**Hand-over note: steering servo for 1/14 scale cars**

I visited a maker of radio-controlled model cars. They need a mini digital steering servo: it takes pulses from the receiver and holds the front wheels at the commanded angle. They expect 50,000 a year. We would build it in our own shop for small moulded parts and gears. Two limits to remember: our finest gear hob is module 0.3, and our moulds alone hold hole positions only to 0.1 mm.

**Performance at 6 V**
- 0.45 N m stalled and 600 degrees a second.
- Works intermittently against 1.5 kg on a 10 mm arm.
- At least 60 degrees of steering each way, with solid end stops beyond that.
- No more than 1.5 degrees of free play at the output.
- Wheels get jammed against kerbs, so it must survive a held stall.

**Fit in the car**
- At most 48 x 18.5 mm over everything but the lead, and 39 mm from base to shaft tip, without the steering arm.
- At most 25 mm deep below the mounting face.
- Four fixing points at 39.0 x 8.2 mm, which need 4.6 mm holes open to the ends by 2.4 mm slots.
- At most 25 g.
- Their steering arms fit a 21-tooth V spline, 4.95 mm across, held by an M2.5 screw.
- Pack a plain arm with each servo, with 1.5 mm linkage holes out to at least 17 mm.

**Electrical**
- 4.8 to 6 V from the receiver, 9 W at most.
- 1520 microsecond neutral, up to 330 Hz.
- Three-core lead of at least 200 mm, with a socket for 0.64 mm square pins at 2.54 mm pitch.

**Surroundings**
- -10 to 50 °C, dry running.

**Design reasoning**

**What the loads come to**

- Stalled, 0.45 N m is 45 N on a 10 mm arm. The working load is 1.5 × 9.81 × 10 = 147 N mm, a third of that.
- Heights below run from the base. The linkage pulls at mid-thickness of the arm, 36.7 mm up, well above any bearing.
- The 4.6 mm holes at 39.0 mm leave 34.4 mm between them. The body must be shorter than that.

**Decisions**

1. **Motor and ratio.** A brushed 12 × 10 × 15 mm motor gives 3.1 N mm stalled and 22,300 rpm. For 600°/s (100 rpm) it needs about 223:1. Four spur stages, 8:39, 9:38, 11:36 and 10:33, give 222.3:1. At an assumed 65% efficiency, 3.1 × 222.3 × 0.65 = 448 N mm.

2. **Fold the train onto two pins.** With every axis in one row, the centres add up to 8.6 + 3 × 7.0 = 29.6 mm. The output wheel's radius, half the motor's 10 mm width and two walls make that 43.5 mm, which covers the fixing holes. So the train goes back and forth: the lower and top gears turn separately on one long pin, and the rear gear sits on the motor's axis. Output to motor is then 15.6 mm, in a body 31.5 × 16.4 mm.

3. **Metal teeth.** The last stage carries 0.45 / 0.0066 = 68 N. Over 2.9 mm of face at module 0.4, with a form factor of 0.3, that is about 195 MPa. Acetal bears about 65. Even if all 3.9 mm of spare height went into its face, acetal would see 83 MPa.
   - The first three stages use module 0.3, our finest hob.
   - The steel is 42CrMo4: pinions hardened and tempered to 46 HRC, rear and top wheels used at the bar's 30 HRC.
   - The lower wheel sees only about 2.6 N and is brass, like the motor pinion.
   - The output gear is 7075-T6 aluminium. In steel its 0.52 cm³ would weigh 2.6 g more and take most of the mass margin.

4. **Hold the pins at both ends.** The top gear's two tooth loads, 68 N at 4.5 mm above the deck and 28 N at 7.2 mm, push its 1.2 mm pin the same way. Fixed only in the deck, the pin would see 68 × 4.5 + 28 × 7.2 = 508 N mm, or 3,000 MPa. Held in the top cover too, over 8.15 mm, it sees about 160 N mm, or 940 MPa. A dowel hardened to about 60 HRC yields only above 1,500 MPa, so it takes that.

5. **A hat over a tower.** The rear gear shares the motor's axis, so its pin has to start above the motor pinion. A moulded tower bridges that pinion and holds the short pin. The rear wheel is hat-shaped and covers the tower. The lower wheel reaches the motor pinion through a window in the tower's side.

6. **Ball bearings on the output.** The bearings sit 6.9 mm apart. The linkage puts 95 N on the upper one and 50 N on the lower. The gear teeth, with 68 / cos 20° = 72 N, add or subtract 22 and 50 N. With plain bushes at a friction of 0.2, the worse case loses 0.2 × (73 × 2.5 + 100 × 2) = 77 N mm, a sixth of the stalled torque, and longer bushes would not change that. So there is a 5 × 8 × 2 bearing in the top cover and a 4 × 7 × 2 bearing inside the gear's underside, on a hollow boss of the deck.

7. **Sense and stop at the output.** A potentiometer under the deck reaches up through that boss. An acetal coupler grips its flats 0.05 mm tight, so gear backlash does not enter the reading. Its 220° track covers the 190° between stops. A hardened pin at 4.8 mm radius meets two posts in the top cover with 450 / 4.8 = 94 N. The pin bends at about 510 MPa and the posts at about 47 MPa.

8. **Three case pieces.** The deck needs open rooms above and below it, which straight-pull moulds give if both covers are separate. The top cover carries the ears and the upper bearing, so the upper bearing's load goes straight to the chassis. All three pieces are PA6-GF30. Four 1.6 × 23 screws run from the base and enter the top cover by 4.3 mm.

9. **Ream the gear centres.** The last stage binds when its centres are 0.035 mm too close, and our moulds hold only 0.1. The pin sockets and the motor's hole are therefore cored small and reamed in jigs that locate on the output's bearing seats.

10. **Board under the motor.** The motor's two tabs are soldered straight into the board, with a 0.2 mm film between. Two pegs set the board's free end during soldering. The MOSFET bridge is rated 5 A against the motor's 1.5 A. When stalled for 2 s, the firmware is to fall back to a quarter of full drive, and it is to switch off above 85 °C.
   - At full drive, a stalled motor alone would take all of the 9 W. So while the output turns at under a fifth of full speed, the firmware is to cap the drive at 98%, and below 20 °C evenly less, down to 92% at -10 °C.
   - Driven backwards at speed, the motor would draw up to twice its stall current. So the firmware is first to stop it by shorting it, which takes nothing from the receiver. Neither rule is in the model below yet.

**Making**

- Case pieces, coupler and arm: injection moulded with straight pull. 50,000 a year is ample for such moulds.
- Grommet: moulded in TPE, with a slide for the lead's hole.
- Wheels and pinions: turned, reamed and hobbed. Each steel pinion's end teeth are turned down to a stub and pressed 0.03 mm tight into its wheel.
- Output gear: turned, slotted, drilled and hobbed, its spline broached with a single-point tool.
- Control board: etched and populated, in 0.8 mm FR4.
- Film and label: die-cut.
- Bought: motor, potentiometer, bearings, dowels, screws, lead and plug.

**Assembly and service**

1. Press the compound gears together. Press the stop pin, coupler and lower bearing into the output gear.
2. Screw the potentiometer under the deck.
3. Slide the lower gear under the tower into its nest. Press in both pins.
4. Glue in the motor from below, its pinion already pressed on. Thread the grommet on the lead, lay the film, solder the board, the lead and the potentiometer's three wires, then seat the grommet in the wall.
5. Grease and fit the rear, output and top gears, with the potentiometer centred.
6. Lower the top cover, with its bearing, over the pins.
7. Write neutral and end points through pads on the board's outer side, then close the base and drive the screws.
8. Test, stick on the label, and pack the servo with its arm and screw.

Taking out the four screws opens both the gearbox and the electronics.

**Check against the brief**

| Target | Verdict |
|---|---|
| 48 × 18.5 × 39 mm | Met: 43.6 × 16.4 × 35.1 |
| 25 mm below mounting face | Met: 22.3 |
| 25 g | To be weighed: the drawn pieces come to about 22 g, without the arm. The lead's wires and the board's components come on top, and must stay within the other 3 g |
| Fixing holes, spline, M2.5, plug | Met as given |
| Arm to 17 mm | Met: 19.5 |
| 60° each way, solid stops | Met for travel: stops at 95°. Their strength is worked out only for the stalled 94 N. The blow when the motor runs into them at full speed has still to be calculated, and the posts, pin or gear teeth strengthened if they need it |
| 0.45 N m | Just missed, and to be tested: 0.448 rests on the assumed efficiency, and the drive cap near stall leaves 0.98 × 0.448 = 0.439 |
| 600°/s | Missed: 602 from the motor's free speed, before friction, which takes more than the 2 to spare. Question to the buyer: is slightly less speed and torque enough, or is a coreless motor, which gets more out of 9 W but whose light winding must first pass the held stall, worth its price? |
| 1.5 kg at 10 mm | To be tested for heat: 0.147 N m against 0.15 rated, intermittent |
| 1.5° free play | To be tested: backlash gives 0.4°, and about 1.0° is expected with pin clearances |
| 4.8 to 6 V, 9 W | To be tested with the firmware: uncapped, the stalled motor alone would take 6 × 1.5 = 9 W, and about 13% more at -10 °C. Its draw goes with the square of the drive, so the cap leaves 0.98² × 9 = 8.6 W, and 0.92² × 9 × 1.13 = 8.6 W at -10 °C. The board adds 6 V × 10 mA = 0.06 W, which makes 8.7 W |
| Pulses | To be tested with the firmware |
| Held stall | Missed: the firmware's protection is still to be tested, and nothing yet stands behind it if it fails (see the last weak spot) |
| 200 mm lead | Met: 220 |
| -10 to 50 °C | To be tested |

**Weak spots I accept**

- The output wheel's flanks see about 950 MPa at the pitch line when stalled, and an estimated 1,030 at worst. That is past first yield but under the 1,160 at which they settle. This gear wears first.
- A few servos may have a tight last stage. The final test must find them, and the tolerances of jigs, gears and bearings must be added up before release to show how many to expect.
- The bearings' static ratings must be confirmed against 117 N at the upper one and 100 N at the lower.
- Only the grommet seals. The case is not proof against dust or water.
- There is no fuse or hardware current limit. Stall protection depends on firmware. This one I can't leave: if the firmware hangs or a MOSFET shorts, a jammed servo can overheat and burn, so the board needs a thermal cut-off in its supply, beside the bridge and the motor's tabs. A test with the firmware disabled must show that it opens before a held stall does harm, yet stays closed under the working load at 50 °C. The temperature and current at which it opens have still to be worked out, and so has its resistance: 0.1 ohm in series with the motor's 4 takes over 2% of the stalled torque. The model below has no cut-off yet and keeps the brushed motor, so the cut-off and the buyer's answer on the motor hold up its release, and so do the sums still to be done on the end stops and the last stage's tolerances.

design.py (build123d, millimetres) builds the pieces and their assembly, and ends with product, the parts list, where each made piece names the folder of its shop programs. Its other words: bodies: what moves as one, the first standing still; joins: how the copies of a body hold; joints: a tree, each at 0 in the pose drawn; stops: copies that meet at the end of a range; couples: gears, screws, belts and cables; cables: drawn only; order: each copy with the way it comes from, and how far; show: about six seconds of the product at work; beside: lies by the product; part_of: the larger machine; yearly: how many are made in a year; spec: the ratings, loads, sizes and flows of such a product; drives: what moves each axis; tools: tool points with their payload; tolerances: datums, sizes and fits that matter, by piece. Part 1 of 2:

FILE: design.py
"""Mini digital steering servo, 22 g, with four metal spur stages.

Case pieces are drawn in the servo's own frame: x along the case, away from the lead; y across; z along the output, from the base.
Gears are drawn about their own axis: wheels from their lower face, pinions from the end that is pressed in.
"""
from collections import namedtuple
from math import acos, cos, degrees, pi, radians, sin, sqrt, tan

from build123d import *


# Case
LENGTH, WIDTH, CORNER_R, EDGE_R = 31.5, 16.4, 0.7, 0.35
DRAFT = 0.5
LOWER_SEAM, UPPER_SEAM, TOP_Z, SEAM_BREAK = 7.6, 20.0, 29.3, 0.1
WALL, FLOOR, ROOT_R = 1.05, 1.1, 0.3
DECK_Z = UPPER_SEAM - FLOOR  # underside of the gear deck
SCREW_X, SCREW_Y, COLUMN_R = 13.85, 6.3, 1.75
SCREW_D, SCREW_HOLE, PILOT_D, PILOT_DEPTH = 1.6, 1.8, 1.3, 7.8
CASE_SCREW_L, POT_SCREW_L, SCREW_PITCH, SCREW_HEAD_D, SCREW_HEAD_H = 23, 4, 0.5, 2.8, 0.85
NOTCH_R, NOTCH_DEPTH = 1.65, 1.3
LIP_W, LIP_H, LIP_GAP = 0.8, 0.8, 13.0  # the top cover is pushed onto the lip without play
RIB, LEG_W, LEG_PLAY, LEDGE_W, LEAD_IN = 0.9, 1.0, 0.05, 1.0, 0.3

# Ears
EAR_Z, EAR_T, EAR_SPAN, EAR_W, EAR_R, EAR_EDGE_R = 22.3, 2.4, 43.6, 15.7, 0.4, 0.2
MOUNT_PITCH_X, MOUNT_PITCH_Y, MOUNT_D, MOUNT_SLOT = 39.0, 8.2, 4.6, 2.4
GUSSET_L, GUSSET_R, GUSSET_W = 1.9, 2.4, 0.8

# Top panel, rings and label
PANEL_R, PANEL_H, PANEL_SIDE, PANEL_BEVEL, PANEL_BLEND = 7.7, 1.2, 0.55, 0.9, 0.5
PANEL_END, RAMP_X, RAMP_L, SHELF_H, SHELF_EDGE_R = 15.3, 12.4, 0.8, 0.6, 0.25
PANEL_Z = TOP_Z + PANEL_H
RINGS = ((10.6, 0.15), (9.0, 0.5))  # diameter, height over the panel
RING_Z = PANEL_Z + RINGS[-1][1]
LABEL_X, LABEL_L, LABEL_W, LABEL_R, LABEL_T = 7.35, 6.7, 10.8, 0.8, 0.15
RECESS_L, RECESS_W, RECESS_R, RECESS_DEPTH = 7.1, 11.1, 0.3, 0.25
CEILING_Z, VAULT_Z, VAULT_R, VAULT_END = 28.2, 29.3, 6.2, 11.8

# Axes
OUTPUT_X = -7.5
MIDDLE_X = OUTPUT_X + 8.6
REAR_X = MIDDLE_X + 7.0  # rear pin and motor
TRAVEL = 95  # to each side

# Gears
# All backlash comes off the wheels: it lasts until the centres are 0.035 (last stage) to 0.07 (first stage) too close.
# The two smallest pinions are topped, so that every tip keeps a land of a quarter module. With centres 0.06 too wide, the least contact ratio is 1.13.
Gear = namedtuple("Gear", "module teeth shift backlash topping", defaults=(0, 0))
PRESSURE_ANGLE = 20
MOTOR_PINION, LOWER_WHEEL = Gear(0.3, 8, 0.5, topping=0.06), Gear(0.3, 39, -0.66, backlash=0.05)
LOWER_PINION, REAR_WHEEL = Gear(0.3, 9, 0.5, topping=0.04), Gear(0.3, 38, -0.66, backlash=0.05)
REAR_PINION, TOP_WHEEL = Gear(0.3, 11, 0.4), Gear(0.3, 36, -0.56, backlash=0.04)
TOP_PINION, OUTPUT_WHEEL = Gear(0.4, 10, 0.4), Gear(0.4, 33, -0.4, backlash=0.025)
LOWER_FACE, REAR_FACE, TOP_FACE, OUTPUT_FACE = 0.8, 1.2, 1.6, 3.0
LOWER_BORE, REAR_BORE, TOP_BORE, STUB_GRIP = 3.0, 3.5, 4.4, 0.03  # a pinion's turned-down teeth, its stub, are pressed into its wheel
STUB_LEAD, BORE_LEAD, MESH_LEAD = 0.15, 0.2, 0.2  # chamfers: on stubs and wheels' bores; on pins and pinions' bores; on teeth that slide into mesh
LOWER_LEAD, LOWER_FOOT = 0.4, 0.2  # the lower pinion's teeth fall away under the output wheel; its stub stands out under its own wheel and runs on the deck
MOTOR_PINION_L, LOWER_PINION_L, REAR_PINION_L, TOP_PINION_L = 1.5, 3.0, 3.55, 4.95
HAT_D, HAT_BORE, HAT_DEPTH, HAT_ROOF = 8.3, 6.4, 3.2, 1.3  # the rear wheel's hub covers the tower
PIN_D, GEAR_BORE, BREAK = 1.2, 1.22, 0.1  # the bores are gauged after hardening; they are reamed over size, as the wheel closes them at the stub when it is pressed on

# Heights in the gearbox: the output and each pin's gears float by 0.2, and still pass their neighbours by 0.15
GEAR_PLAY, END_PLAY, GEAR_GAP = 0.05, 0.2, 0.35
NEST_R, NEST_Z = 6.15, 19.7  # the lower gear drops into a hollow of the deck, which centres it for its pin
LOWER_PINION_Z = NEST_Z + GEAR_PLAY
TOP_PINION_TOP = LOWER_PINION_Z + LOWER_PINION_L + GEAR_PLAY + TOP_PINION_L
TOWER_R, TOWER_CUT, WINDOW_Z, TOWER_Z = 3.0, 0.9, 21.5, 24.3
REAR_PINION_Z = TOWER_Z + GEAR_PLAY
MOTOR_PINION_Z = 19.7
LONG_BOSS_Z, SHORT_BOSS_Z = NEST_Z + LOWER_PINION_L + TOP_PINION_L + END_PLAY, TOWER_Z + REAR_PINION_L + END_PLAY  # thrust faces in the top cover
LONG_PIN_L, LONG_PIN_Z, SHORT_PIN_L, SHORT_PIN_Z, PIN_ROOM = 12, 17.5, 7, 22.3, 0.2
# Sockets in the top cover: x, thrust face, end
COVER_SOCKETS = ((MIDDLE_X, LONG_BOSS_Z, LONG_PIN_Z + LONG_PIN_L + PIN_ROOM), (REAR_X, SHORT_BOSS_Z, SHORT_PIN_Z + SHORT_PIN_L + PIN_ROOM))
PIN_BOSS_D, PIN_GRIP = 3.2, 0.01  # each pin is pressed into the deck, and enters the top cover without play
# The pins' sockets and the motor's hole are cored small and reamed in a jig, as the moulds alone hold their centres only to 0.1
SOCKET_CORE_D, WINDOW_FOOT_R, WINDOW_R = 1.0, 1.95, 1.81

# Output gear and its bearings (bore, outside, width)
UPPER_BEARING, LOWER_BEARING = (5, 8, 2), (4, 7, 2)  # open MR85 and MR74
UPPER_GRIP, LOWER_GRIP, SHAFT_PLAY, JOURNAL_PLAY = 0.06, 0.01, 0.01, 0.02  # outer rings are pressed, inner rings slip on, and shoulders shut both in
RING_WALL, RELIEF = 0.45, 0.2
OUTPUT_Z, SKIRT_D, SKIRT_H, SHOULDER_D = 21.1, 8.6, 1.6, 5.7
UPPER_BEARING_Z, SHAFT_HOLE, BOSS_STEP_D = 28.0, 5.3, 4.8
SHOULDER_Z = UPPER_BEARING_Z - END_PLAY
SPLINE_TEETH, SPLINE_D, SPLINE_ROOT, SPLINE_LAND, SPLINE_L, SPLINE_Z = 21, 4.95, 4.25, 0.08, 3.7, 35.1
SPLINE_CHAMFER, SPLINE_RUN_OUT, THREAD_D, THREAD_PITCH, SINK_D = 0.35, 0.4, 2.5, 0.45, 3.1
TAP_DRILL, THREAD_DEPTH, DRILL_DEPTH = 2.05, 5.0, 6.5
STOP_R, STOP_D, STOP_L, STOP_DEPTH, STOP_GRIP, POST_T = 4.8, 1.2, 4, 2.3, 0.02, 2.4  # pin and posts bear the stalled torque, 94 N
OUTPUT_WHEEL_TOP = OUTPUT_Z + SKIRT_H + OUTPUT_FACE

# Coupler: its round ends are pressed into a slot of the output gear, and its two free sides spring onto the potentiometer's flats
DRIVE_SLOT_L, DRIVE_SLOT_W, DRIVE_SLOT_DEPTH, TIP_ROOM_D, TIP_ROOM_DEPTH = 5.2, 3.8, 1.8, 2.5, 0.5
COUPLER_W, COUPLER_GRIP, JAW_L, JAW_GRIP = 2.8, 0.06, 2.6, 0.05
COUPLER_Z = OUTPUT_Z + LOWER_BEARING[2] + RELIEF

# Motor, N20 can
MOTOR_D, MOTOR_FLATS, MOTOR_L, MOTOR_PLAY, MOTOR_HOLE = 12, 10, 15, 0.12, 4.0
MOTOR_BOSS_D, MOTOR_BOSS_H, MOTOR_SHAFT_D, PINION_BORE = MOTOR_HOLE - 0.02, 0.7, 1.0, 0.985
TAB_Y, TAB_W, TAB_T, TAB_L, MOTOR_RIB_Y = 4.3, 1.0, 0.25, 1.8, 2.2
MOTOR_Z = DECK_Z - MOTOR_L

# Potentiometer
POT_L, POT_W, POT_H, POT_EAR_T, POT_EAR_W, POT_SCREW_Y = 9.0, 7.4, 4.1, 0.8, 3.0, 5.35
POT_Z, POT_SHAFT_D, POT_SHAFT_HOLE, POT_FLATS, POT_FLAT_Z, POT_TIP_Z = 14.7, 2.0, 2.2, 1.3, 22.8, 25.2
POT_BUSH_D, POT_BUSH_H, POT_BUSH_PLAY = 3.0, 0.7, 0.04  # the bush centres it in the deck
POT_PIN_PITCH, POT_PIN_Y, POT_PIN_L, POT_PILOT_DEPTH = 2.0, -2.4, 1.5, 3.7

# Board and insulator
BOARD_L, BOARD_W, BOARD_T, BOARD_Z, BOARD_GAP = 28.4, 13.2, 0.8, 2.9, 0.35
BOARD_PLAY = 0.2  # the board hangs on the motor's tabs, this far from the ledges under it and the legs over it
PEG_D, PEG_L, PEG_NOTCH = 0.8, 0.85, 1.0  # two pegs set the board's free end while it is soldered
BOARD_BOSS_HOLE, TAB_HOLE, LEAD_HOLE, WIRE_HOLE = 4.4, 1.3, 0.8, 0.6
LEAD_PAD_X, LEAD_PAD_PITCH, WIRE_PAD_Y = -9.45, 1.8, -5.3
FILM_T, FILM_L, FILM_W, FILM_R = MOTOR_Z - BOARD_Z - BOARD_T, 10.6, 7.4, 1.0

# Lead, grommet and plug
CORE_D, LEAD_Z, WIRE_D = 1.2, 6.9, 0.6
WIRE_BEND, WIRE_LOOP_Y = 1.9, 3.0
NECK_W, NECK_H, FLANGE_W, FLANGE_H, FLANGE_T, GROMMET_PLAY = 5.0, 2.6, 6.2, 3.6, 0.8, 0.05
NECK_SEAT_H = NECK_H - 0.3  # the closed case squeezes the neck's walls by a fifth, onto the lead
BEAD_W, BEAD_H, BEAD_T, NOSE_W, NOSE_H, NOSE_L, NOSE_TAPER = 6.4, 3.6, 1.2, 5.4, 2.9, 2.4, 5
PLUG_L, PLUG_W, PLUG_H, PLUG_GRIP_L, PLUG_GRIP_W = 14, 7.7, 2.6, 5.2, 8.0
PLUG_PITCH, PLUG_CELL, CONTACT_W, CONTACT_L = 2.54, 1.7, 1.6, 11.5  # 2.54 mm receiver header with 0.64 square pins
PLUG_WINDOW_X, PLUG_WINDOW_L, PLUG_LANCE_L = 10.3, 2.0, 2.7
COIL_X, COIL_Y, COIL_R, COIL_GROWTH, COIL_QUARTERS = -43, 4, 10.9, 1.5, 9

# Horn
HORN_H, HORN_ARM_T, HORN_HUB_D, HORN_HEAD_D, HORN_TIP_D = 5.8, 2.5, 7.0, 7.3, 4.4
HORN_FIRST, HORN_PITCH, HORN_HOLES, HORN_HOLE_D = 7.5, 3.0, 5, 1.5
HORN_SEAT_D, HORN_SEAT_DEPTH, HORN_WEB, HORN_SCREW_HOLE = 5.3, 1.6, 1.2, 2.7
HORN_GRIP, HORN_LEAD = 0.03, 0.5  # the socket is pushed tight onto the spline, through a chamfered mouth
HORN_SCREW_L = 5

ON_BASE = (Align.CENTER, Align.CENTER, Align.MIN)
UNDER_TOP = (Align.CENTER, Align.CENTER, Align.MAX)


def level(z):
    return Plane.XY.offset(z)


def facing_down(z, x=0):
    return Plane(origin=(x, 0, z), x_dir=(1, 0, 0), z_dir=(0, 0, -1))


def drawn_in(z):
    """How far draft has drawn the outer wall in from its widest line, under the ears."""
    return abs(z - EAR_Z) * tan(radians(DRAFT))


def drafted(outline, start, end, angle=DRAFT, end_r=0.0):
    """An outline drawn from one height to another, narrowing by the angle of draft; end_r rounds the edge of its far end."""
    prisms = []
    for face in outline.faces():
        with BuildPart() as prism:
            extrude(level(start) * face, end - start, dir=(0, 0, 1))
            sides = [side for side in prism.faces() if abs(side.normal_at().Z) < 0.5]
            draft(sides, level(start) if end > start else facing_down(start), angle)
            if end_r:
                fillet(prism.edges().group_by(Axis.Z)[-1 if end > start else 0], end_r)
        prisms.append(prism.part)
    return prisms


def corners():
    return GridLocations(2 * SCREW_X, 2 * SCREW_Y, 2, 2)


def case_outline(z):
    with BuildSketch() as outline:
        RectangleRounded(LENGTH - 2 * drawn_in(z), WIDTH - 2 * drawn_in(z), CORNER_R - drawn_in(z))
    return outline.sketch


def corner_blocks(radius):
    """Four blocks that fill the corners, rounded about the case screws."""
    with BuildSketch() as blocks:
        with GridLocations(2 * (SCREW_X + 2), 2 * (SCREW_Y + 2), 2, 2):
            RectangleRounded(2 * (radius + 2), 2 * (radius + 2), radius)
    return blocks.sketch


def sharp_corners(outline):
    """The vertices of an outline at which two edges meet at an angle."""
    found = []
    for vertex in outline.vertices():
        a, b = (edge.tangent_at(k) for edge in outline.edges() for k in (0, 1) if (edge @ k - Vector(vertex)).length < 1e-4)
        if a.cross(b).length > 0.1:
            found.append(vertex)
    return found


def room_outline(z, inset=0.0, corner_r=0.45):
    """The inside of the case at a seam, between the four screw columns."""
    blocks = corner_blocks(COLUMN_R + inset)
    wall = drawn_in(z) + WALL + inset
    with BuildSketch() as room:
        Rectangle(LENGTH - 2 * wall, WIDTH - 2 * wall)
        add(blocks, mode=Mode.SUBTRACT)
        if corner_r:
            fillet(sharp_corners(room.sketch), corner_r)
    return room.sketch


def rim(part, z):
    """The face with which a cover sits on its seam."""
    return max((face for face in part.faces().filter_by(Plane.XY) if abs(face.center().Z - z) < 1e-4), key=lambda face: face.area)


def tip_d(gear):
    return gear.module * (gear.teeth + 2 + 2 * gear.shift) - gear.topping


def gear_outline(gear):
    """Involute spur teeth, the first one on +x."""
    module, teeth, shift, backlash, _ = gear
    angle = radians(PRESSURE_ANGLE)
    pitch_r, tip_r = module * teeth / 2, tip_d(gear) / 2
    base_r, root_r = pitch_r * cos(angle), pitch_r + (shift - 1.25) * module
    thickness = module * (pi / 2 + 2 * shift * tan(angle)) - backlash

    def flank(r, middle, side):
        roll = acos(min(base_r / r, 1))
        half = thickness / (2 * pitch_r) + tan(angle) - angle - tan(roll) + roll
        return Vector(r, 0).rotate(Axis.Z, middle + side * degrees(half))

    foot_r = max(base_r, root_r)
    radii = (foot_r, (foot_r + tip_r) / 2, tip_r)
    with BuildSketch() as outline:
        with BuildLine():
            for k in range(teeth):
                middle, following = 360 * k / teeth, 360 * (k + 1) / teeth
                for side in (-1, 1):
                    ThreePointArc(*(flank(r, middle, side) for r in radii))
                    if root_r < base_r:
                        Line(flank(root_r, middle, side), flank(base_r, middle, side))
                RadiusArc(flank(tip_r, middle, -1), flank(tip_r, middle, 1), -tip_r)
                RadiusArc(flank(root_r, middle, 1), flank(root_r, following, -1), -root_r)
        make_face()
    return outline.sketch


def spline_outline(grip=0.0):
    """The 21-tooth servo spline: straight V serrations."""
    land = degrees(SPLINE_LAND / SPLINE_D)
    tooth = ((SPLINE_D, -land), (SPLINE_D, land), (SPLINE_ROOT, 180 / SPLINE_TEETH))
    with BuildSketch() as outline:
        Polygon(*(Vector((d - grip) / 2, 0).rotate(Axis.Z, turn + 360 * k / SPLINE_TEETH) for k in range(SPLINE_TEETH) for d, turn in tooth), align=None)
    return outline.sketch


def top_panel():
    """The raised panel: bevelled along its sides, round about the output, with a bevel down to a shelf at its far end."""
    with BuildPart() as panel:
        with BuildSketch(Plane.YZ.offset(OUTPUT_X)) as half:
            Polygon((0, TOP_Z), (PANEL_R, TOP_Z), (PANEL_R - 0.02, TOP_Z + PANEL_SIDE), (PANEL_R - PANEL_BEVEL, PANEL_Z), (0, PANEL_Z), align=None)
            fillet([v for v in half.vertices() if v.X > 0 and v.Y > TOP_Z + 0.1], PANEL_BLEND)
        revolve(half.sketch, Axis((OUTPUT_X, 0, 0), (0, 0, 1)), 180)
        extrude(half.sketch, PANEL_END - OUTPUT_X, dir=(1, 0, 0))
        mirror(about=Plane.XZ)
        with BuildSketch(Plane.XZ) as ramp:
            head, foot, brink = (RAMP_X, PANEL_Z), (RAMP_X + RAMP_L, TOP_Z + SHELF_H), (PANEL_END - 0.02, TOP_Z + SHELF_H)
            Polygon((0, TOP_Z), (PANEL_END, TOP_Z), brink, foot, head, (0, PANEL_Z), (0, PANEL_Z + 1), (LENGTH, PANEL_Z + 1), (LENGTH, TOP_Z - 1), (0, TOP_Z - 1), align=None)
            for corner, radius in ((head, PANEL_BLEND), (foot, PANEL_BLEND), (brink, SHELF_EDGE_R)):
                fillet(ramp.vertices().sort_by_distance(corner)[0], radius)
        extrude(ramp.sketch, WIDTH, both=True, mode=Mode.SUBTRACT)
        with BuildSketch(level(TOP_Z)):
            RectangleRounded(2 * PANEL_END + 0.04, 2 * PANEL_R + 0.04, CORNER_R)
        extrude(amount=2 * PANEL_H, taper=DRAFT, mode=Mode.INTERSECT)
    return panel.part


def ear_hole():
    """A drafted mounting hole whose upper edge is rounded."""
    top_r = MOUNT_D / 2 + EAR_T * tan(radians(2 * DRAFT))
    with BuildPart() as hole:
        with BuildSketch(Plane.XZ):
            with BuildLine():
                neck, mouth = (top_r, EAR_T - EAR_EDGE_R), (top_r + EAR_EDGE_R, EAR_T + 0.02)
                RadiusArc(neck, mouth, 1.2 * EAR_EDGE_R)
                Polyline(mouth, (0, mouth[1]), (0, 0), (MOUNT_D / 2, 0), neck)
            make_face()
        revolve(axis=Axis.Z)
    return hole.part


def make_top_cover(reamed=True):
    widest, room, panel, mounting_hole = case_outline(EAR_Z), room_outline(UPPER_SEAM), top_panel(), ear_hole()
    with BuildPart() as cover:
        # shell
        extrude(level(EAR_Z) * widest, TOP_Z - EAR_Z, taper=DRAFT)
        fillet(cover.edges().group_by(Axis.Z)[-1], EDGE_R)
        extrude(facing_down(EAR_Z) * widest, EAR_Z - UPPER_SEAM, taper=DRAFT)
        chamfer(cover.edges().group_by(Axis.Z)[0], SEAM_BREAK)
        # ears with four open mounting holes
        with BuildPart() as ears:
            with BuildSketch(level(EAR_Z)):
                RectangleRounded(EAR_SPAN, EAR_W, EAR_R)
            extrude(amount=EAR_T, taper=2 * DRAFT)
            fillet(ears.edges().group_by(Axis.Z)[-1], EAR_EDGE_R)
            with Locations((0, 0, EAR_Z)):
                with GridLocations(MOUNT_PITCH_X, MOUNT_PITCH_Y, 2, 2):
                    add(mounting_hole, mode=Mode.SUBTRACT)
            with BuildSketch(level(EAR_Z)):
                with GridLocations(EAR_SPAN, MOUNT_PITCH_Y, 2, 2):
                    Rectangle(MOUNT_D, MOUNT_SLOT)
            extrude(amount=EAR_T, taper=-2 * DRAFT, mode=Mode.SUBTRACT)
        # a hollow-curved gusset on each ear
        with BuildSketch(Plane.XZ):
            foot, head = (LENGTH / 2 + GUSSET_L, EAR_Z + EAR_T), (LENGTH / 2 - 0.1, EAR_Z + EAR_T + GUSSET_L)
            with BuildLine():
                RadiusArc(foot, head, GUSSET_R)
                Polyline(head, (head[0], foot[1]), foot)
            make_face()
            mirror(about=Plane.YZ)
        extrude(amount=GUSSET_W / 2, both=True)
        # panel, rings and label recess
        add(panel)
        for diameter, height in RINGS:
            with BuildSketch(level(PANEL_Z)):
                with Locations((OUTPUT_X, 0)):
                    Circle(diameter / 2)
            extrude(amount=height, taper=3)
        with BuildSketch(level(PANEL_Z - RECESS_DEPTH)):
            with Locations((LABEL_X, 0)):
                RectangleRounded(RECESS_L, RECESS_W, RECESS_R)
        extrude(amount=RECESS_DEPTH, mode=Mode.SUBTRACT)
        # gear room, vaulted under the panel
        add(drafted(room, UPPER_SEAM, CEILING_Z, end_r=ROOT_R), mode=Mode.SUBTRACT)
        chamfer(rim(cover, UPPER_SEAM).inner_wires()[0].edges(), LEAD_IN)
        with BuildSketch(level(CEILING_Z)):
            SlotCenterPoint(((OUTPUT_X + VAULT_END - VAULT_R) / 2, 0), (OUTPUT_X, 0), 2 * VAULT_R)
        extrude(amount=VAULT_Z - CEILING_Z, taper=5, mode=Mode.SUBTRACT)
        # bosses for the bearing and both pins, tied by a rib
        bosses = ((OUTPUT_X, UPPER_BEARING[1] + 2 * FLOOR, UPPER_BEARING_Z), *((x, PIN_BOSS_D, z) for x, z, _ in COVER_SOCKETS))
        for x, diameter, z in bosses:
            with Locations((x, 0, z)):
                Cone(diameter / 2, diameter / 2 + 0.05, VAULT_Z - z, align=ON_BASE)
        with Locations((OUTPUT_X, 0, CEILING_Z)):
            Box(VAULT_END - OUTPUT_X, RIB, VAULT_Z - CEILING_Z, align=(Align.MIN, Align.CENTER, Align.MIN))
        # two posts that end the stop pin's travel
        with BuildSketch(mode=Mode.PRIVATE) as posts:
            with Locations(Location((OUTPUT_X, 0), 180 - TRAVEL)):
                with Locations((UPPER_BEARING[1] / 2 + 0.2, -STOP_D / 2)):
                    Rectangle(3.3, POST_T, align=(Align.MIN, Align.MAX))
            mirror(about=Plane.XZ)
        add(drafted(posts.sketch, VAULT_Z, OUTPUT_WHEEL_TOP + GEAR_GAP))
        # bearing seat, relieved over the inner ring; pin sockets; screw pilots
        with Locations((OUTPUT_X, 0, UPPER_BEARING_Z)):
            seat = UPPER_BEARING[2]
            Cylinder((UPPER_BEARING[1] - UPPER_GRIP) / 2, seat, align=ON_BASE, mode=Mode.SUBTRACT)
            Cone(UPPER_BEARING[1] / 2 + 0.15, (UPPER_BEARING[1] - UPPER_GRIP) / 2, LEAD_IN, align=ON_BASE, mode=Mode.SUBTRACT)
            Cylinder(UPPER_BEARING[1] / 2 - RING_WALL, seat + RELIEF, align=ON_BASE, mode=Mode.SUBTRACT)
            Cylinder(SHAFT_HOLE / 2, RING_Z - UPPER_BEARING_Z, align=ON_BASE, mode=Mode.SUBTRACT)
        for x, z, end in COVER_SOCKETS:
            with Locations(facing_down(z, x)):
                CounterSinkHole((PIN_D if reamed else SOCKET_CORE_D) / 2, PIN_D / 2 + BORE_LEAD, end - z, 90)
        with Locations(facing_down(UPPER_SEAM)):
            with corners():
                CounterSinkHole(PILOT_D / 2, SCREW_HOLE / 2, PILOT_DEPTH, 60)
    return cover.part


LEG_X, LEG_Y = SCREW_X - COLUMN_R - LEG_PLAY, WIDTH / 2 - drawn_in(LOWER_SEAM) - WALL - LEG_PLAY
PEGS = [(LEG_W / 2 - LEG_X, side * (LEG_Y - LEG_W / 2)) for side in (-1, 1)]
LEGS = ((-1, 2 * LEG_W), (1, LEG_W))  # end of the case, and width across it


def leg_feet():
    """Four legs beside the screw columns: they enter the bottom cover and stand over the board."""
    with BuildSketch() as feet:
        for end, width in LEGS:
            with Locations((end * (LEG_X - LEG_W / 2), LEG_Y - width / 2)):
                RectangleRounded(LEG_W, width, 0.42)
        mirror(about=Plane.XZ)
    return feet.sketch


def make_middle_case(reamed=True):
    outline, room, legs = case_outline(UPPER_SEAM), room_outline(LOWER_SEAM, corner_r=0), leg_feet()
    lip_outside, lip_inside = room_outline(UPPER_SEAM), room_outline(UPPER_SEAM, LIP_W)
    with BuildPart() as case:
        extrude(facing_down(UPPER_SEAM) * outline, UPPER_SEAM - LOWER_SEAM, taper=DRAFT)
        chamfer(case.edges().group_by(Axis.Z)[0], SEAM_BREAK)
        # two rooms under the deck; a cross wall and four ribs key the motor
        with BuildSketch(mode=Mode.PRIVATE) as rooms:
            add(room)
            with Locations((REAR_X - MOTOR_FLATS / 2 - MOTOR_PLAY, 0)):
                Rectangle(RIB, WIDTH, align=(Align.MAX, Align.CENTER), mode=Mode.SUBTRACT)
            with Locations(*((REAR_X + MOTOR_FLATS / 2 + MOTOR_PLAY, side * MOTOR_RIB_Y) for side in (-1, 1))):
                Rectangle(3, RIB, align=(Align.MIN, Align.CENTER), mode=Mode.SUBTRACT)
            with Locations((REAR_X, 0)):
                with GridLocations(0, MOTOR_D + 2 * MOTOR_PLAY + 2, 1, 2):
                    Rectangle(RIB, 2, mode=Mode.SUBTRACT)
            for end, width in LEGS:
                with Locations((end * LEG_X, LEG_Y), (end * LEG_X, -LEG_Y)):
                    Rectangle(2 * LEG_W, 2 * width, mode=Mode.SUBTRACT)
            fillet(sharp_corners(rooms.sketch), 0.4)
        add(drafted(rooms.sketch, LOWER_SEAM, DECK_Z, end_r=0.28), mode=Mode.SUBTRACT)
        add(drafted(legs, LOWER_SEAM, BOARD_Z + BOARD_T + BOARD_PLAY, 2 * DRAFT))
        # pegs for the board's notches
        with BuildSketch(mode=Mode.PRIVATE) as pegs:
            with Locations(*PEGS):
                Circle(PEG_D / 2)
        add(drafted(pegs.sketch, BOARD_Z + BOARD_T + BOARD_PLAY, BOARD_Z + BOARD_T + BOARD_PLAY - PEG_L, end_r=LEAD_IN))
        # bosses for the potentiometer and the long pin
        with BuildSketch(mode=Mode.PRIVATE) as bosses:
            with Locations((OUTPUT_X, POT_W / 2 + 0.05)):
                Rectangle(2 * COLUMN_R, WIDTH / 2 - POT_W / 2 - WALL / 2, align=(Align.CENTER, Align.MIN))
            mirror(about=Plane.XZ)
        add(drafted(bosses.sketch, DECK_Z, POT_Z + POT_EAR_T, 2 * DRAFT))
        with Locations((MIDDLE_X, 0, LONG_PIN_Z - FLOOR)):
            Cone(PIN_BOSS_D / 2, PIN_BOSS_D / 2 + 0.05, DECK_Z - LONG_PIN_Z + FLOOR, align=ON_BASE)
        # lip that sets the top cover, open on the side where the lower gear slides in
        with BuildSketch(mode=Mode.PRIVATE) as lips:
            add(lip_outside)
            add(lip_inside, mode=Mode.SUBTRACT)
            with Locations((MIDDLE_X, 0)):
                Rectangle(LIP_GAP, WIDTH, align=(Align.CENTER, Align.MIN), mode=Mode.SUBTRACT)
        add(drafted(lips.sketch, UPPER_SEAM, UPPER_SEAM + LIP_H, 2 * DRAFT))
        # nest of the lower gear, and the hollow boss that carries the lower bearing, ribbed to the lip
        with Locations((MIDDLE_X, 0, NEST_Z)):
            Cone(NEST_R - BREAK, NEST_R, UPPER_SEAM - NEST_Z, align=ON_BASE, mode=Mode.SUBTRACT)
        with BuildSketch(level(UPPER_SEAM)):
            with Locations((OUTPUT_X, 0)):
                Circle(BOSS_STEP_D / 2)
        extrude(amount=OUTPUT_Z - UPPER_SEAM, taper=2 * DRAFT)
        with Locations((OUTPUT_X, 0, UPPER_SEAM)):
            Box(RIB, WIDTH - 2 * WALL - LIP_W, LIP_H, align=ON_BASE)
        with BuildPart() as journal:
            with Locations((OUTPUT_X, 0, OUTPUT_Z)):
                Cylinder((LOWER_BEARING[0] - JOURNAL_PLAY) / 2, LOWER_BEARING[2] - BREAK, align=ON_BASE)
            chamfer(journal.edges().group_by(Axis.Z)[-1], LEAD_IN)
        # tower for the rear pin, bridging the motor pinion, with a window toward the lower wheel
        with BuildSketch(mode=Mode.PRIVATE) as tower:
            with Locations((REAR_X, 0)):
                Circle(TOWER_R)
            split(bisect_by=Plane.YZ.offset(REAR_X - TOWER_CUT))
        add(drafted(tower.sketch, UPPER_SEAM, TOWER_Z, 2 * DRAFT))
        with Locations((REAR_X, 0, WINDOW_Z)):
            Cone(WINDOW_R, WINDOW_R - 0.1, TOWER_Z - WINDOW_Z, align=ON_BASE)
        with Locations((REAR_X, 0, DECK_Z)):
            Cone(WINDOW_FOOT_R, WINDOW_R, WINDOW_Z - DECK_Z, align=ON_BASE, mode=Mode.SUBTRACT)
            if reamed:
                Cylinder(MOTOR_HOLE / 2, FLOOR, align=ON_BASE, mode=Mode.SUBTRACT)
        # sockets, seats, pilots and through holes
        for x, mouth, bottom in ((MIDDLE_X, NEST_Z, LONG_PIN_Z), (REAR_X, TOWER_Z, SHORT_PIN_Z)):
            with Locations((x, 0, mouth)):
                CounterSinkHole((PIN_D - PIN_GRIP if reamed else SOCKET_CORE_D) / 2, PIN_D / 2 + 0.15, mouth - bottom, 60)
        with Locations((OUTPUT_X, 0, UPPER_SEAM)):
            Hole(POT_SHAFT_HOLE / 2, 2 * LOWER_BEARING[2])
        with Locations((OUTPUT_X, 0, DECK_Z)):
            Cylinder((POT_BUSH_D + POT_BUSH_PLAY) / 2, POT_BUSH_H, align=ON_BASE, mode=Mode.SUBTRACT)
        for x, diameter in ((OUTPUT_X, POT_BUSH_D), (REAR_X, MOTOR_HOLE)):
            with Locations((x, 0, DECK_Z)):
                Cone(diameter / 2 + LEAD_IN, diameter / 2 - BREAK, LEAD_IN + BREAK, align=ON_BASE, mode=Mode.SUBTRACT)
        with Locations(facing_down(POT_Z + POT_EAR_T, OUTPUT_X)):
            with GridLocations(0, 2 * POT_SCREW_Y, 1, 2):
                CounterSinkHole(PILOT_D / 2, SCREW_D / 2, POT_PILOT_DEPTH, 60)
        with Locations(level(LOWER_SEAM)):
            with corners():
                depth = UPPER_SEAM - LOWER_SEAM
                Cone(SCREW_D / 2 + 0.05 + depth * tan(radians(DRAFT)), SCREW_D / 2 + 0.05, depth, align=ON_BASE, mode=Mode.SUBTRACT)
        # upper part of the grommet's notch
        with Locations((-LENGTH / 2, 0, LEAD_Z)):
            Box(3 * WALL, NECK_W, NECK_SEAT_H, mode=Mode.SUBTRACT)
    return case.part


def make_bottom_cover():
    outline, room = case_outline(LOWER_SEAM), room_outline(LOWER_SEAM)
    notches, ledges = corner_blocks(NOTCH_R), corner_blocks(COLUMN_R + LEDGE_W)
    with BuildPart() as cover:
        extrude(facing_down(LOWER_SEAM) * outline, LOWER_SEAM, taper=DRAFT)
        fillet(cover.edges().group_by(Axis.Z)[0], EDGE_R)
        # corner notches that sink the screw heads
        add(drafted(notches, 0, NOTCH_DEPTH, 2 * DRAFT), mode=Mode.SUBTRACT)
        # room, with a ledge for the board round each column
        with BuildPart(mode=Mode.SUBTRACT):
            add(drafted(room, LOWER_SEAM, FLOOR, end_r=ROOT_R))
            add(drafted(ledges, FLOOR, BOARD_Z - BOARD_PLAY, 2 * DRAFT), mode=Mode.SUBTRACT)
        chamfer(rim(cover, LOWER_SEAM).inner_wires()[0].edges(), LEAD_IN)
        with corners():
            Cylinder(SCREW_HOLE / 2, LOWER_SEAM, align=ON_BASE, mode=Mode.SUBTRACT)
        # lower part of the grommet's notch
        with Locations((-LENGTH / 2, 0, LEAD_Z)):
            Box(3 * WALL, NECK_W, NECK_SEAT_H, mode=Mode.SUBTRACT)
    return cover.part


def pinion(gear, length, bore, stub=None, lead=MESH_LEAD):
    """A pinion, chamfered at both ends of teeth and bore. stub: (wheel's bore, length), where its teeth are turned down to go into that wheel."""
    teeth, tip_r = gear_outline(gear), tip_d(gear) / 2
    if stub:
        stub_r = (stub[0] + STUB_GRIP) / 2
        foot = ((stub_r - STUB_LEAD, 0), (stub_r, STUB_LEAD), (stub_r, stub[1]), (tip_r + BREAK, stub[1]))
    else:
        foot = ((tip_r - lead, 0), (tip_r + BREAK, lead + BREAK))
    with BuildPart() as part:
        extrude(teeth, length)
        with BuildSketch(Plane.XZ):
            Polygon((0, 0), *foot, (tip_r + BREAK, length - lead - BREAK), (tip_r - lead, length), (0, length), align=None)
        revolve(axis=Axis.Z, mode=Mode.INTERSECT)
        with Locations(level(length), facing_down(0)):
            CounterSinkHole(bore / 2, bore / 2 + BORE_LEAD, length, 90)
    return part.part


def flat_wheel(gear, face, bore, mouths):
    teeth = gear_outline(gear)
    with BuildPart() as wheel:
        extrude(teeth, face)
        with Locations(*mouths):
            CounterSinkHole(bore / 2, bore / 2 + STUB_LEAD, face, 90)
    return wheel.part


LOWER_STUB, REAR_STUB, TOP_STUB = (LOWER_BORE, LOWER_FOOT + LOWER_FACE), (REAR_BORE, HAT_ROOF), (TOP_BORE, TOP_FACE)


def make_motor_pinion():
    return pinion(MOTOR_PINION, MOTOR_PINION_L, PINION_BORE)


def make_lower_pinion():
    return pinion(LOWER_PINION, LOWER_PINION_L, GEAR_BORE, LOWER_STUB, LOWER_LEAD)


def make_rear_pinion():
    return pinion(REAR_PINION, REAR_PINION_L, GEAR_BORE, REAR_STUB)


def make_top_pinion():
    return pinion(TOP_PINION, TOP_PINION_L, GEAR_BORE, TOP_STUB)


def make_lower_wheel():
    return flat_wheel(LOWER_WHEEL, LOWER_FACE, LOWER_BORE, [level(LOWER_FACE)])


def make_top_wheel():
    return flat_wheel(TOP_WHEEL, TOP_FACE, TOP_BORE, [level(TOP_FACE), facing_down(0)])


def make_rear_wheel():
    teeth = gear_outline(REAR_WHEEL)
    with BuildPart() as wheel:
        extrude(teeth, REAR_FACE)
        Cylinder(HAT_D / 2, HAT_DEPTH + HAT_ROOF, align=ON_BASE)
        Cylinder(HAT_BORE / 2, HAT_DEPTH, align=ON_BASE, mode=Mode.SUBTRACT)
        with Locations(level(HAT_DEPTH + HAT_ROOF)):
            CounterSinkHole(REAR_BORE / 2, REAR_BORE / 2 + STUB_LEAD, HAT_ROOF, 90)
    return wheel.part


def make_output_gear():
    teeth, serration = gear_outline(OUTPUT_WHEEL), spline_outline()
    shoulder, tip, seat_r = SHOULDER_Z - OUTPUT_Z, SPLINE_Z - OUTPUT_Z, (UPPER_BEARING[0] - SHAFT_PLAY) / 2
    pocket_r = (LOWER_BEARING[1] - LOWER_GRIP) / 2
    with BuildPart() as gear:
        # skirt, wheel, shoulder and bearing seat
        Cylinder(SKIRT_D / 2, SKIRT_H, align=ON_BASE)
        extrude(level(SKIRT_H) * teeth, OUTPUT_FACE)
        Cylinder(SHOULDER_D / 2, shoulder, align=ON_BASE)
        Cylinder(seat_r, tip - SPLINE_L, align=ON_BASE)
        # spline with its lead-in
        with BuildPart():
            with BuildPart() as blank:
                with Locations((0, 0, tip)):
                    Cylinder(seat_r, SPLINE_L, align=UNDER_TOP)
                chamfer(blank.edges().group_by(Axis.Z)[-1], SPLINE_CHAMFER)
            extrude(level(tip - SPLINE_L) * serration, SPLINE_L, mode=Mode.INTERSECT)
        # its grooves run out toward the bearing seat
        with Locations((0, 0, tip - SPLINE_L)):
            Cone(seat_r, SPLINE_ROOT / 2 - 0.01, SPLINE_RUN_OUT, align=ON_BASE)
        # countersunk M2.5 hole for the horn screw
        with Locations((0, 0, tip)):
            CounterSinkHole(THREAD_D / 2, SINK_D / 2, THREAD_DEPTH, 90)
            Hole(TAP_DRILL / 2, DRILL_DEPTH)
        # seat of the lower bearing, relieved over its inner ring, the coupler's slot, and room for the end of the potentiometer's shaft
        Cylinder(pocket_r, LOWER_BEARING[2], align=ON_BASE, mode=Mode.SUBTRACT)
        Cone(pocket_r + LEAD_IN, pocket_r, LEAD_IN, align=ON_BASE, mode=Mode.SUBTRACT)
        Cylinder(LOWER_BEARING[1] / 2 - RING_WALL, LOWER_BEARING[2] + RELIEF, align=ON_BASE, mode=Mode.SUBTRACT)
        with BuildSketch(level(LOWER_BEARING[2] + RELIEF)):
            SlotOverall(DRIVE_SLOT_L, DRIVE_SLOT_W)
        extrude(amount=DRIVE_SLOT_DEPTH, mode=Mode.SUBTRACT)
        Cylinder(TIP_ROOM_D / 2, COUPLER_Z - OUTPUT_Z + DRIVE_SLOT_DEPTH + TIP_ROOM_DEPTH, align=ON_BASE, mode=Mode.SUBTRACT)
        # hole for the stop pin
        with Locations((-STOP_R, 0, SKIRT_H + OUTPUT_FACE)):
            Hole((STOP_D - STOP_GRIP) / 2, STOP_DEPTH)
    return gear.part


def make_coupler():
    """Alike either way up."""
    with BuildPart() as coupler:
        with BuildSketch():
            SlotOverall(DRIVE_SLOT_L + COUPLER_GRIP, DRIVE_SLOT_W + COUPLER_GRIP)
        extrude(amount=DRIVE_SLOT_DEPTH)
        chamfer(coupler.edges().filter_by(Plane.XY), LEAD_IN)
        # flat sides, which stand clear of the slot: they can give, and one has room for the gate
        Box(2 * DRIVE_SLOT_L, COUPLER_W, DRIVE_SLOT_DEPTH, align=ON_BASE, mode=Mode.INTERSECT)
        # jaws, with a lead-in at both mouths
        with BuildSketch():
            RectangleRounded(JAW_L, POT_FLATS - JAW_GRIP, ROOT_R + BREAK)
        extrude(amount=DRIVE_SLOT_DEPTH, mode=Mode.SUBTRACT)
        chamfer([edge for face in coupler.faces().filter_by(Plane.XY) for edge in face.inner_wires()[0].edges()], LEAD_IN)
    return coupler.part


def make_grommet():
    """The cores run along x, side by side in y; x = 0 is the outer face of the wall."""
    with BuildPart() as grommet:
        with BuildPart() as bead:
            with BuildSketch(Plane.YZ):
                RectangleRounded(BEAD_W, BEAD_H, 0.8)
            extrude(amount=BEAD_T)
            fillet(bead.edges().filter_by(Plane.YZ), 0.45)
        with BuildPart() as nose:
            with BuildSketch(Plane.YZ.offset(BEAD_T)):
                RectangleRounded(NOSE_W, NOSE_H, 0.7)
            extrude(amount=NOSE_L, taper=NOSE_TAPER)
            fillet(nose.edges().group_by(Axis.X)[-1], 0.2)
        # neck in the wall and flange behind it
        Box(WALL + GROMMET_PLAY, NECK_W, NECK_H, align=(Align.MAX, Align.CENTER, Align.CENTER))
        with BuildSketch(Plane.YZ.offset(-WALL - GROMMET_PLAY - FLANGE_T)):
            RectangleRounded(FLANGE_W, FLANGE_H, 0.5)
        extrude(amount=FLANGE_T)
        with BuildSketch(Plane.YZ):
            SlotOverall(3 * CORE_D, CORE_D)
        extrude(amount=BEAD_T + NOSE_L, both=True, mode=Mode.SUBTRACT)
    return grommet.part


def make_label():
    with BuildPart() as label:
        with BuildSketch():
            RectangleRounded(LABEL_L, LABEL_W, LABEL_R)
        extrude(amount=LABEL_T)
    return label.part


def make_insulator():
    """Film between the motor's end cap and the board, hung on the motor's boss."""
    with BuildPart() as film:
        with BuildSketch():
            RectangleRounded(FILM_L, FILM_W, FILM_R)
            Circle(BOARD_BOSS_HOLE / 2, mode=Mode.SUBTRACT)
        extrude(amount=FILM_T)
    return film.part


LEAD_PADS = [(LEAD_PAD_X, side * LEAD_PAD_PITCH) for side in (1, 0, -1)]  # ground, supply, signal
WIRE_PADS = [(OUTPUT_X + side * POT_PIN_PITCH, WIRE_PAD_Y) for side in (-1, 0, 1)]  # ground, wiper, 3.3 V
TAB_PADS = [(REAR_X, side * TAB_Y) for side in (1, -1)]


def make_control_board():
    columns = corner_blocks(COLUMN_R + BOARD_GAP)
    with BuildPart() as board:
        with BuildSketch():
            Rectangle(BOARD_L, BOARD_W)
            add(columns, mode=Mode.SUBTRACT)
            for places, diameter in (([(REAR_X, 0)], BOARD_BOSS_HOLE), (TAB_PADS, TAB_HOLE), (LEAD_PADS, LEAD_HOLE), (WIRE_PADS, WIRE_HOLE), (PEGS, PEG_NOTCH)):
                with Locations(*places):
                    Circle(diameter / 2, mode=Mode.SUBTRACT)
        extrude(amount=BOARD_T)
    return board.part


def make_horn():
    """Lying on its flat top, hub upward."""
    socket = spline_outline(HORN_GRIP)
    reach = HORN_FIRST + (HORN_HOLES - 1) * HORN_PITCH
    lean = (HORN_HEAD_D - HORN_TIP_D) / (2 * reach)
    with BuildPart() as horn:
        with BuildSketch(facing_down(HORN_ARM_T)):
            with BuildLine():
                head, tip = Vector(lean, sqrt(1 - lean**2)) * HORN_HEAD_D / 2, Vector(lean, sqrt(1 - lean**2)) * HORN_TIP_D / 2 + (reach, 0)
                Line(head, tip)
                ThreePointArc(tip, (reach + HORN_TIP_D / 2, 0), (tip.X, -tip.Y))
                Line((tip.X, -tip.Y), (head.X, -head.Y))
                ThreePointArc((head.X, -head.Y), (-HORN_HEAD_D / 2, 0), head)
            make_face()
        extrude(amount=HORN_ARM_T, taper=2 * DRAFT)
        fillet(horn.edges().group_by(Axis.Z)[0], EDGE_R)
        with BuildSketch(level(HORN_ARM_T)):
            Circle(HORN_HUB_D / 2)
        extrude(amount=HORN_H - HORN_ARM_T, taper=2 * DRAFT)
        # seat of the screw's head, its hole, and the splined socket
        Cone(HORN_SEAT_D / 2 + 0.05, HORN_SEAT_D / 2, HORN_SEAT_DEPTH, align=ON_BASE, mode=Mode.SUBTRACT)
        Hole(HORN_SCREW_HOLE / 2)
        extrude(level(HORN_SEAT_DEPTH + HORN_WEB) * socket, HORN_H, mode=Mode.SUBTRACT)
        with Locations((0, 0, HORN_H)):
            Cone(SPLINE_ROOT / 2 - BREAK, SPLINE_ROOT / 2 + HORN_LEAD, HORN_LEAD + BREAK, align=UNDER_TOP, mode=Mode.SUBTRACT)
        with Locations(*((HORN_FIRST + k * HORN_PITCH, 0) for k in range(HORN_HOLES))):
            Hole(HORN_HOLE_D / 2)
    return horn.part


# Bought parts


def make_motor():
    """Can and end cap with two solder tabs, standing on the cap."""
    with BuildPart() as motor:
        with BuildSketch():
            Circle(MOTOR_D / 2)
            Rectangle(MOTOR_FLATS, MOTOR_D, mode=Mode.INTERSECT)
        extrude(amount=MOTOR_L)
        chamfer(motor.edges().group_by(Axis.Z)[-1], 0.3)
        with Locations((0, 0, -MOTOR_BOSS_H)):
            Cylinder(MOTOR_BOSS_D / 2, MOTOR_L + 2 * MOTOR_BOSS_H, align=ON_BASE)
        with GridLocations(0, 2 * TAB_Y, 1, 2):
            Box(TAB_W, TAB_T, TAB_L, align=UNDER_TOP)
        Cylinder(MOTOR_SHAFT_D / 2 + 0.02, MOTOR_L + MOTOR_BOSS_H, align=ON_BASE, mode=Mode.SUBTRACT)
    return motor.part


def make_motor_shaft():
    with BuildPart() as shaft:
        with Locations((0, 0, GEAR_PLAY)):
            Cylinder(MOTOR_SHAFT_D / 2, MOTOR_PINION_Z + MOTOR_PINION_L - MOTOR_Z - GEAR_PLAY, align=ON_BASE)
        chamfer(shaft.edges().group_by(Axis.Z)[-1], BREAK)
    return shaft.part

def make_potentiometer():
    """Body with a bush, two screw ears and three solder pins, standing on its back."""
    with BuildPart() as pot:
        with BuildSketch():
            RectangleRounded(POT_L, POT_W, 1)
        extrude(amount=POT_H)
        Cylinder(POT_BUSH_D / 2, POT_H + POT_BUSH_H, align=ON_BASE)
        with BuildSketch():
            SlotCenterToCenter(2 * POT_SCREW_Y, POT_EAR_W, rotation=90)
            with GridLocations(0, 2 * POT_SCREW_Y, 1, 2):
                Circle(SCREW_HOLE / 2, mode=Mode.SUBTRACT)
        extrude(amount=POT_EAR_T)
        with Locations((0, POT_PIN_Y)):
            with GridLocations(POT_PIN_PITCH, 0, 3, 1):
                Box(0.8, 0.3, POT_PIN_L, align=UNDER_TOP)
        with Locations((0, 0, POT_EAR_T)):
            Cylinder(POT_SHAFT_D / 2 + 0.02, POT_H + POT_BUSH_H, align=ON_BASE, mode=Mode.SUBTRACT)
    return pot.part


def make_potentiometer_shaft():
    with BuildPart() as shaft:
        with Locations((0, 0, POT_EAR_T + GEAR_PLAY)):
            Cylinder(POT_SHAFT_D / 2, POT_TIP_Z - POT_Z - POT_EAR_T - GEAR_PLAY, align=ON_BASE)
        with Locations((0, 0, POT_FLAT_Z - POT_Z)):
            with GridLocations(0, POT_FLATS + POT_SHAFT_D, 1, 2):
                Box(POT_SHAFT_D, POT_SHAFT_D, POT_H, align=ON_BASE, mode=Mode.SUBTRACT)
        chamfer(shaft.edges().group_by(Axis.Z)[-1], LEAD_IN)
    return shaft.part


def bearing_ring(bearing, outer):
    bore, outside, width = bearing
    race = bore / 2 + RING_WALL
    with BuildPart() as ring:
        with BuildSketch():
            Circle(outside / 2 if outer else race)
            Circle(race + 0.02 if outer else bore / 2, mode=Mode.SUBTRACT)
        extrude(amount=width)
        if outer:
            with BuildSketch(level(0), level(width - RELIEF)):
                Circle(outside / 2 - RING_WALL)
            extrude(amount=RELIEF, mode=Mode.SUBTRACT)
    return ring.part


def make_upper_outer_ring():
    return bearing_ring(UPPER_BEARING, True)


def make_upper_inner_ring():
    return bearing_ring(UPPER_BEARING, False)


def make_lower_outer_ring():
    return bearing_ring(LOWER_BEARING, True)


def make_lower_inner_ring():
    return bearing_ring(LOWER_BEARING, False)


def dowel(diameter, length):
    with BuildPart() as pin:
        Cylinder(diameter / 2, length, align=ON_BASE)
        chamfer(pin.edges().filter_by(GeomType.CIRCLE), BORE_LEAD)
    return pin.part


def make_long_pin():
    return dowel(PIN_D, LONG_PIN_L)


def make_short_pin():
    return dowel(PIN_D, SHORT_PIN_L)


def make_stop_pin():
    return dowel(STOP_D, STOP_L)


def pan_screw(diameter, length, head_d, head_h, tip_r, tip_l):
    """Cross-recessed; the head bears on z = 0."""
    with BuildPart() as screw:
        Cylinder(head_d / 2, head_h, align=ON_BASE)
        fillet(screw.edges().group_by(Axis.Z)[-1], 0.5 * head_h)
        Cylinder(diameter / 2, length - tip_l, align=UNDER_TOP)
        with Locations((0, 0, -length)):
            Cone(tip_r, diameter / 2, tip_l, align=ON_BASE)
        with BuildSketch(level(0.35 * head_h)):
            Rectangle(0.55 * head_d, 0.12 * head_d)
            Rectangle(0.12 * head_d, 0.55 * head_d)
        extrude(amount=head_h, mode=Mode.SUBTRACT)
    return screw.part


def make_case_screw():
    return pan_screw(SCREW_D, CASE_SCREW_L, SCREW_HEAD_D, SCREW_HEAD_H, 0.55, 0.4)


def make_potentiometer_screw():
    return pan_screw(SCREW_D, POT_SCREW_L, SCREW_HEAD_D, SCREW_HEAD_H, 0.55, 0.4)


def make_horn_screw():
    return pan_screw(THREAD_D, HORN_SCREW_L, 5.0, 2.1, 0.95, 0.3)


def make_plug_housing():
    """Along +x from the end that the cores enter; three lances hold the contacts."""
    with BuildPart() as plug:
        Box(PLUG_L, PLUG_W, PLUG_H, align=(Align.MIN, Align.CENTER, Align.CENTER))
        Box(PLUG_GRIP_L, PLUG_GRIP_W, PLUG_H, align=(Align.MIN, Align.CENTER, Align.CENTER))
        with GridLocations(0, PLUG_PITCH, 1, 3):
            Box(2 * (PLUG_L - 1), PLUG_CELL, PLUG_CELL, mode=Mode.SUBTRACT)
            Box(2 * PLUG_L, 0.9, 0.9, mode=Mode.SUBTRACT)
        with BuildSketch(level(PLUG_CELL / 2)):
            with Locations((PLUG_WINDOW_X, 0)):
                Rectangle(PLUG_WINDOW_L + PLUG_LANCE_L, 2 * PLUG_PITCH + PLUG_CELL, align=(Align.MAX, Align.CENTER))
            with Locations((PLUG_WINDOW_X - PLUG_WINDOW_L, 0)):
                with GridLocations(0, PLUG_PITCH, 1, 3):
                    Rectangle(PLUG_LANCE_L, PLUG_CELL - 0.2, align=(Align.MAX, Align.CENTER), mode=Mode.SUBTRACT)
        extrude(amount=PLUG_H, mode=Mode.SUBTRACT)
    return plug.part


def make_plug_contact():
    """Box socket and crimp barrel, with the shoulder that a lance catches."""
    with BuildPart() as contact:
        with Locations((PLUG_L - 1, 0, 0)):
            Box(CONTACT_L, CONTACT_W, PLUG_CELL, align=(Align.MAX, Align.CENTER, Align.CENTER))
            Box(10, 0.64, 0.64, mode=Mode.SUBTRACT)
        with Locations((PLUG_WINDOW_X - PLUG_WINDOW_L, 0, 0)):
            Box(1.0, CONTACT_W - 0.3, PLUG_H / 2 - 0.15, align=(Align.MIN, Align.CENTER, Align.MIN))
    return contact.part


POSE = Pos(0, 0, WIDTH / 2) * Rot(90, 0, 0)
OUTPUT_AXIS = [0, -1, 0]


def place(x, y, z, turn=0):
    return POSE * Pos(x, y, z) * Rot(0, 0, turn)


def point(x, y, z):
    return [x, -z, y + WIDTH / 2]


def half_pitch(gear):
    return 180 / gear.teeth


def ratio(driver, follower):
    return -driver.teeth / follower.teeth


def lead_core(side):
    """Points of one core, from its pad through the grommet and round a loose coil to the plug; side 1 is uppermost."""
    wall = -LENGTH / 2
    through = [(point(LEAD_PAD_X, side * LEAD_PAD_PITCH, BOARD_Z + BOARD_T), [-0.2, -1, 0]),
               (point(wall + 2.4, side * CORE_D, LEAD_Z), [-1, 0, 0]),
               (point(wall - BEAD_T - NOSE_L, side * CORE_D, LEAD_Z), [-1, 0, 0]),
               (point(wall - 11, side * CORE_D, LEAD_Z), [-1, 0, 0])]
    heights = (WIDTH / 2, 6.2, 3.4) + (1.5 * CORE_D,) * (COIL_QUARTERS - 2)
    for k, height in enumerate(heights):
        angle, radius = radians(-90 - 90 * k), COIL_R + COIL_GROWTH * k / 4
        fall = (heights[min(k + 1, COIL_QUARTERS)] - heights[max(k - 1, 0)]) / (pi * radius) if 0 < k < 3 else 0
        through.append(([COIL_X + radius * cos(angle), COIL_Y + radius * sin(angle), height + side * CORE_D], [sin(angle), -cos(angle), fall]))
    through += [([PLUG_X - side * PLUG_PITCH, PLUG_Y + y, PLUG_H / 2], [0, 1, 0]) for y in (0, PLUG_L - 1 - CONTACT_L)]
    return [["case", at, way] for at, way in through]


def pot_wire(k):
    """Points of one wire, from its pin to its pad; the loop lets the board be soldered outside the case."""
    x, y = WIRE_PADS[k]
    pin_z = POT_Z - POT_PIN_L
    down, across, back = [0, 1, 0], [0, 0, 1], [0, 0, -1]
    through = ((POT_PIN_Y, pin_z, down), (POT_PIN_Y + WIRE_BEND, pin_z - WIRE_BEND, across), (WIRE_LOOP_Y, pin_z - WIRE_BEND, across),
               (WIRE_LOOP_Y + WIRE_BEND, pin_z - 2 * WIRE_BEND, down), (WIRE_LOOP_Y, pin_z - 3 * WIRE_BEND, back),
               (y + WIRE_BEND, pin_z - 3 * WIRE_BEND, back), (y, pin_z - 4 * WIRE_BEND, down), (y, BOARD_Z + BOARD_T, down))
    return [["case", point(x, side, height), way] for side, height, way in through]


PLUG_X, PLUG_Y = COIL_X - COIL_R - COIL_GROWTH * COIL_QUARTERS / 4 - 1.5, COIL_Y + 14
PLUG_PLACE = Pos(PLUG_X, PLUG_Y, PLUG_H / 2) * Rot(0, 0, 90)
UPSIDE_DOWN = Rot(180, 0, 0)

if __name__ == "__main__":
    case_screw, potentiometer_screw, plug_contact = make_case_screw(), make_potentiometer_screw(), make_plug_contact()
    assembly = Compound(children=[
        POSE * make_middle_case(),  # Middle case-1
        POSE * make_top_cover(),  # Top cover-1
        POSE * make_bottom_cover(),  # Bottom cover-1
        *[place(i * SCREW_X, j * SCREW_Y, NOTCH_DEPTH) * UPSIDE_DOWN * case_screw for i in (-1, 1) for j in (-1, 1)],  # Case screw
        place(LABEL_X, 0, PANEL_Z - RECESS_DEPTH) * make_label(),  # Label-1
        place(OUTPUT_X, 0, OUTPUT_Z) * make_output_gear(),  # Output gear-1
        place(OUTPUT_X - STOP_R, 0, OUTPUT_WHEEL_TOP - STOP_DEPTH) * make_stop_pin(),  # Stop pin-1
        place(OUTPUT_X, 0, COUPLER_Z) * make_coupler(),  # Coupler-1
        place(OUTPUT_X, 0, UPPER_BEARING_Z) * make_upper_outer_ring(),  # Upper outer ring-1
        place(OUTPUT_X, 0, UPPER_BEARING_Z) * make_upper_inner_ring(),  # Upper inner ring-1
        place(OUTPUT_X, 0, OUTPUT_Z) * make_lower_outer_ring(),  # Lower outer ring-1
        place(OUTPUT_X, 0, OUTPUT_Z) * make_lower_inner_ring(),  # Lower inner ring-1
        place(MIDDLE_X, 0, LONG_PIN_Z) * make_long_pin(),  # Long pin-1
        place(REAR_X, 0, SHORT_PIN_Z) * make_short_pin(),  # Short pin-1
        place(MIDDLE_X, 0, TOP_PINION_TOP, half_pitch(TOP_PINION)) * UPSIDE_DOWN * make_top_pinion(),  # Top pinion-1
        place(MIDDLE_X, 0, TOP_PINION_TOP - TOP_FACE) * make_top_wheel(),  # Top wheel-1
        place(REAR_X, 0, REAR_PINION_Z) * make_rear_pinion(),  # Rear pinion-1
        place(REAR_X, 0, REAR_PINION_Z - HAT_DEPTH, half_pitch(REAR_WHEEL)) * make_rear_wheel(),  # Rear wheel-1
        place(MIDDLE_X, 0, LOWER_PINION_Z) * make_lower_pinion(),  # Lower pinion-1
        place(MIDDLE_X, 0, LOWER_PINION_Z + LOWER_FOOT) * make_lower_wheel(),  # Lower wheel-1
        place(REAR_X, 0, MOTOR_PINION_Z, half_pitch(MOTOR_PINION)) * make_motor_pinion(),  # Motor pinion-1
        place(REAR_X, 0, MOTOR_Z) * make_motor(),  # Motor-1
        place(REAR_X, 0, MOTOR_Z) * make_motor_shaft(),  # Motor shaft-1
        place(OUTPUT_X, 0, POT_Z) * make_potentiometer(),  # Potentiometer-1
        place(OUTPUT_X, 0, POT_Z) * make_potentiometer_shaft(),  # Potentiometer shaft-1
        *[place(OUTPUT_X, j * POT_SCREW_Y, POT_Z) * UPSIDE_DOWN * potentiometer_screw for j in (-1, 1)],  # Potentiometer screw
        place(REAR_X, 0, BOARD_Z + BOARD_T) * make_insulator(),  # Insulator-1
        place(0, 0, BOARD_Z) * make_control_board(),  # Control board-1
        place(drawn_in(LOWER_SEAM) - LENGTH / 2, 0, LEAD_Z, 180) * make_grommet(),  # Grommet-1
        PLUG_PLACE * make_plug_housing(),  # Plug housing-1
        *[PLUG_PLACE * Pos(0, j * PLUG_PITCH, 0) * plug_contact for j in (1, 0, -1)],  # Plug contact
        Pos(COIL_X - 10, COIL_Y - 24, 0) * make_horn(),  # Horn-1
        Pos(COIL_X - 17, COIL_Y - 20, 2.1) * UPSIDE_DOWN * make_horn_screw(),  # Horn screw-1
    ])

NYLON = {"material": "PA6-GF30", "finish": "#262626 plastic"}
BRASS = {"material": "brass C360", "finish": "brass"}
ALUMINIUM = {"material": "aluminium 7075-T6", "finish": "aluminium"}  # bright and greased; the output wheel's flanks bear 1030 MPa stalled, and shake down under 1160
# Wheels stay as sold, at 30 HRC. Pinions are hardened and tempered to 46, with no case, so that their tips stay tough; a bore of 1.2 moves by 0.001 in that.
# The worst steel flank, the top wheel's, bears 1360 MPa stalled and 790 at the rated torque.
STEEL = {"material": "alloy steel 42CrMo4", "finish": "steel"}
MOTOR = "brushed iron-core DC motor N20, 12 x 10 x 15, 6 V 1.5 A, 22300 rpm, 0.0031 N m stalled"  # ordered with a short shaft
POTENTIOMETER = "servo potentiometer 5 kohm, 220 deg"
PLUG = "JR servo plug, 3 crimp contacts at 2.54 mm, 3 A"
MR85, MR74 = "open ball bearing MR85 5 x 8 x 2", "open ball bearing MR74 4 x 7 x 2"
CASE_SCREWS = [f"Case screw-{k}" for k in range(1, 5)]
CONTACTS = [f"Plug contact-{k}" for k in range(1, 4)]
FROM_TOP, FROM_BASE = OUTPUT_AXIS, [0, 1, 0]
JOURNAL = [OUTPUT_X + (LOWER_BEARING[0] - JOURNAL_PLAY) / 2, 0, OUTPUT_Z + 1]
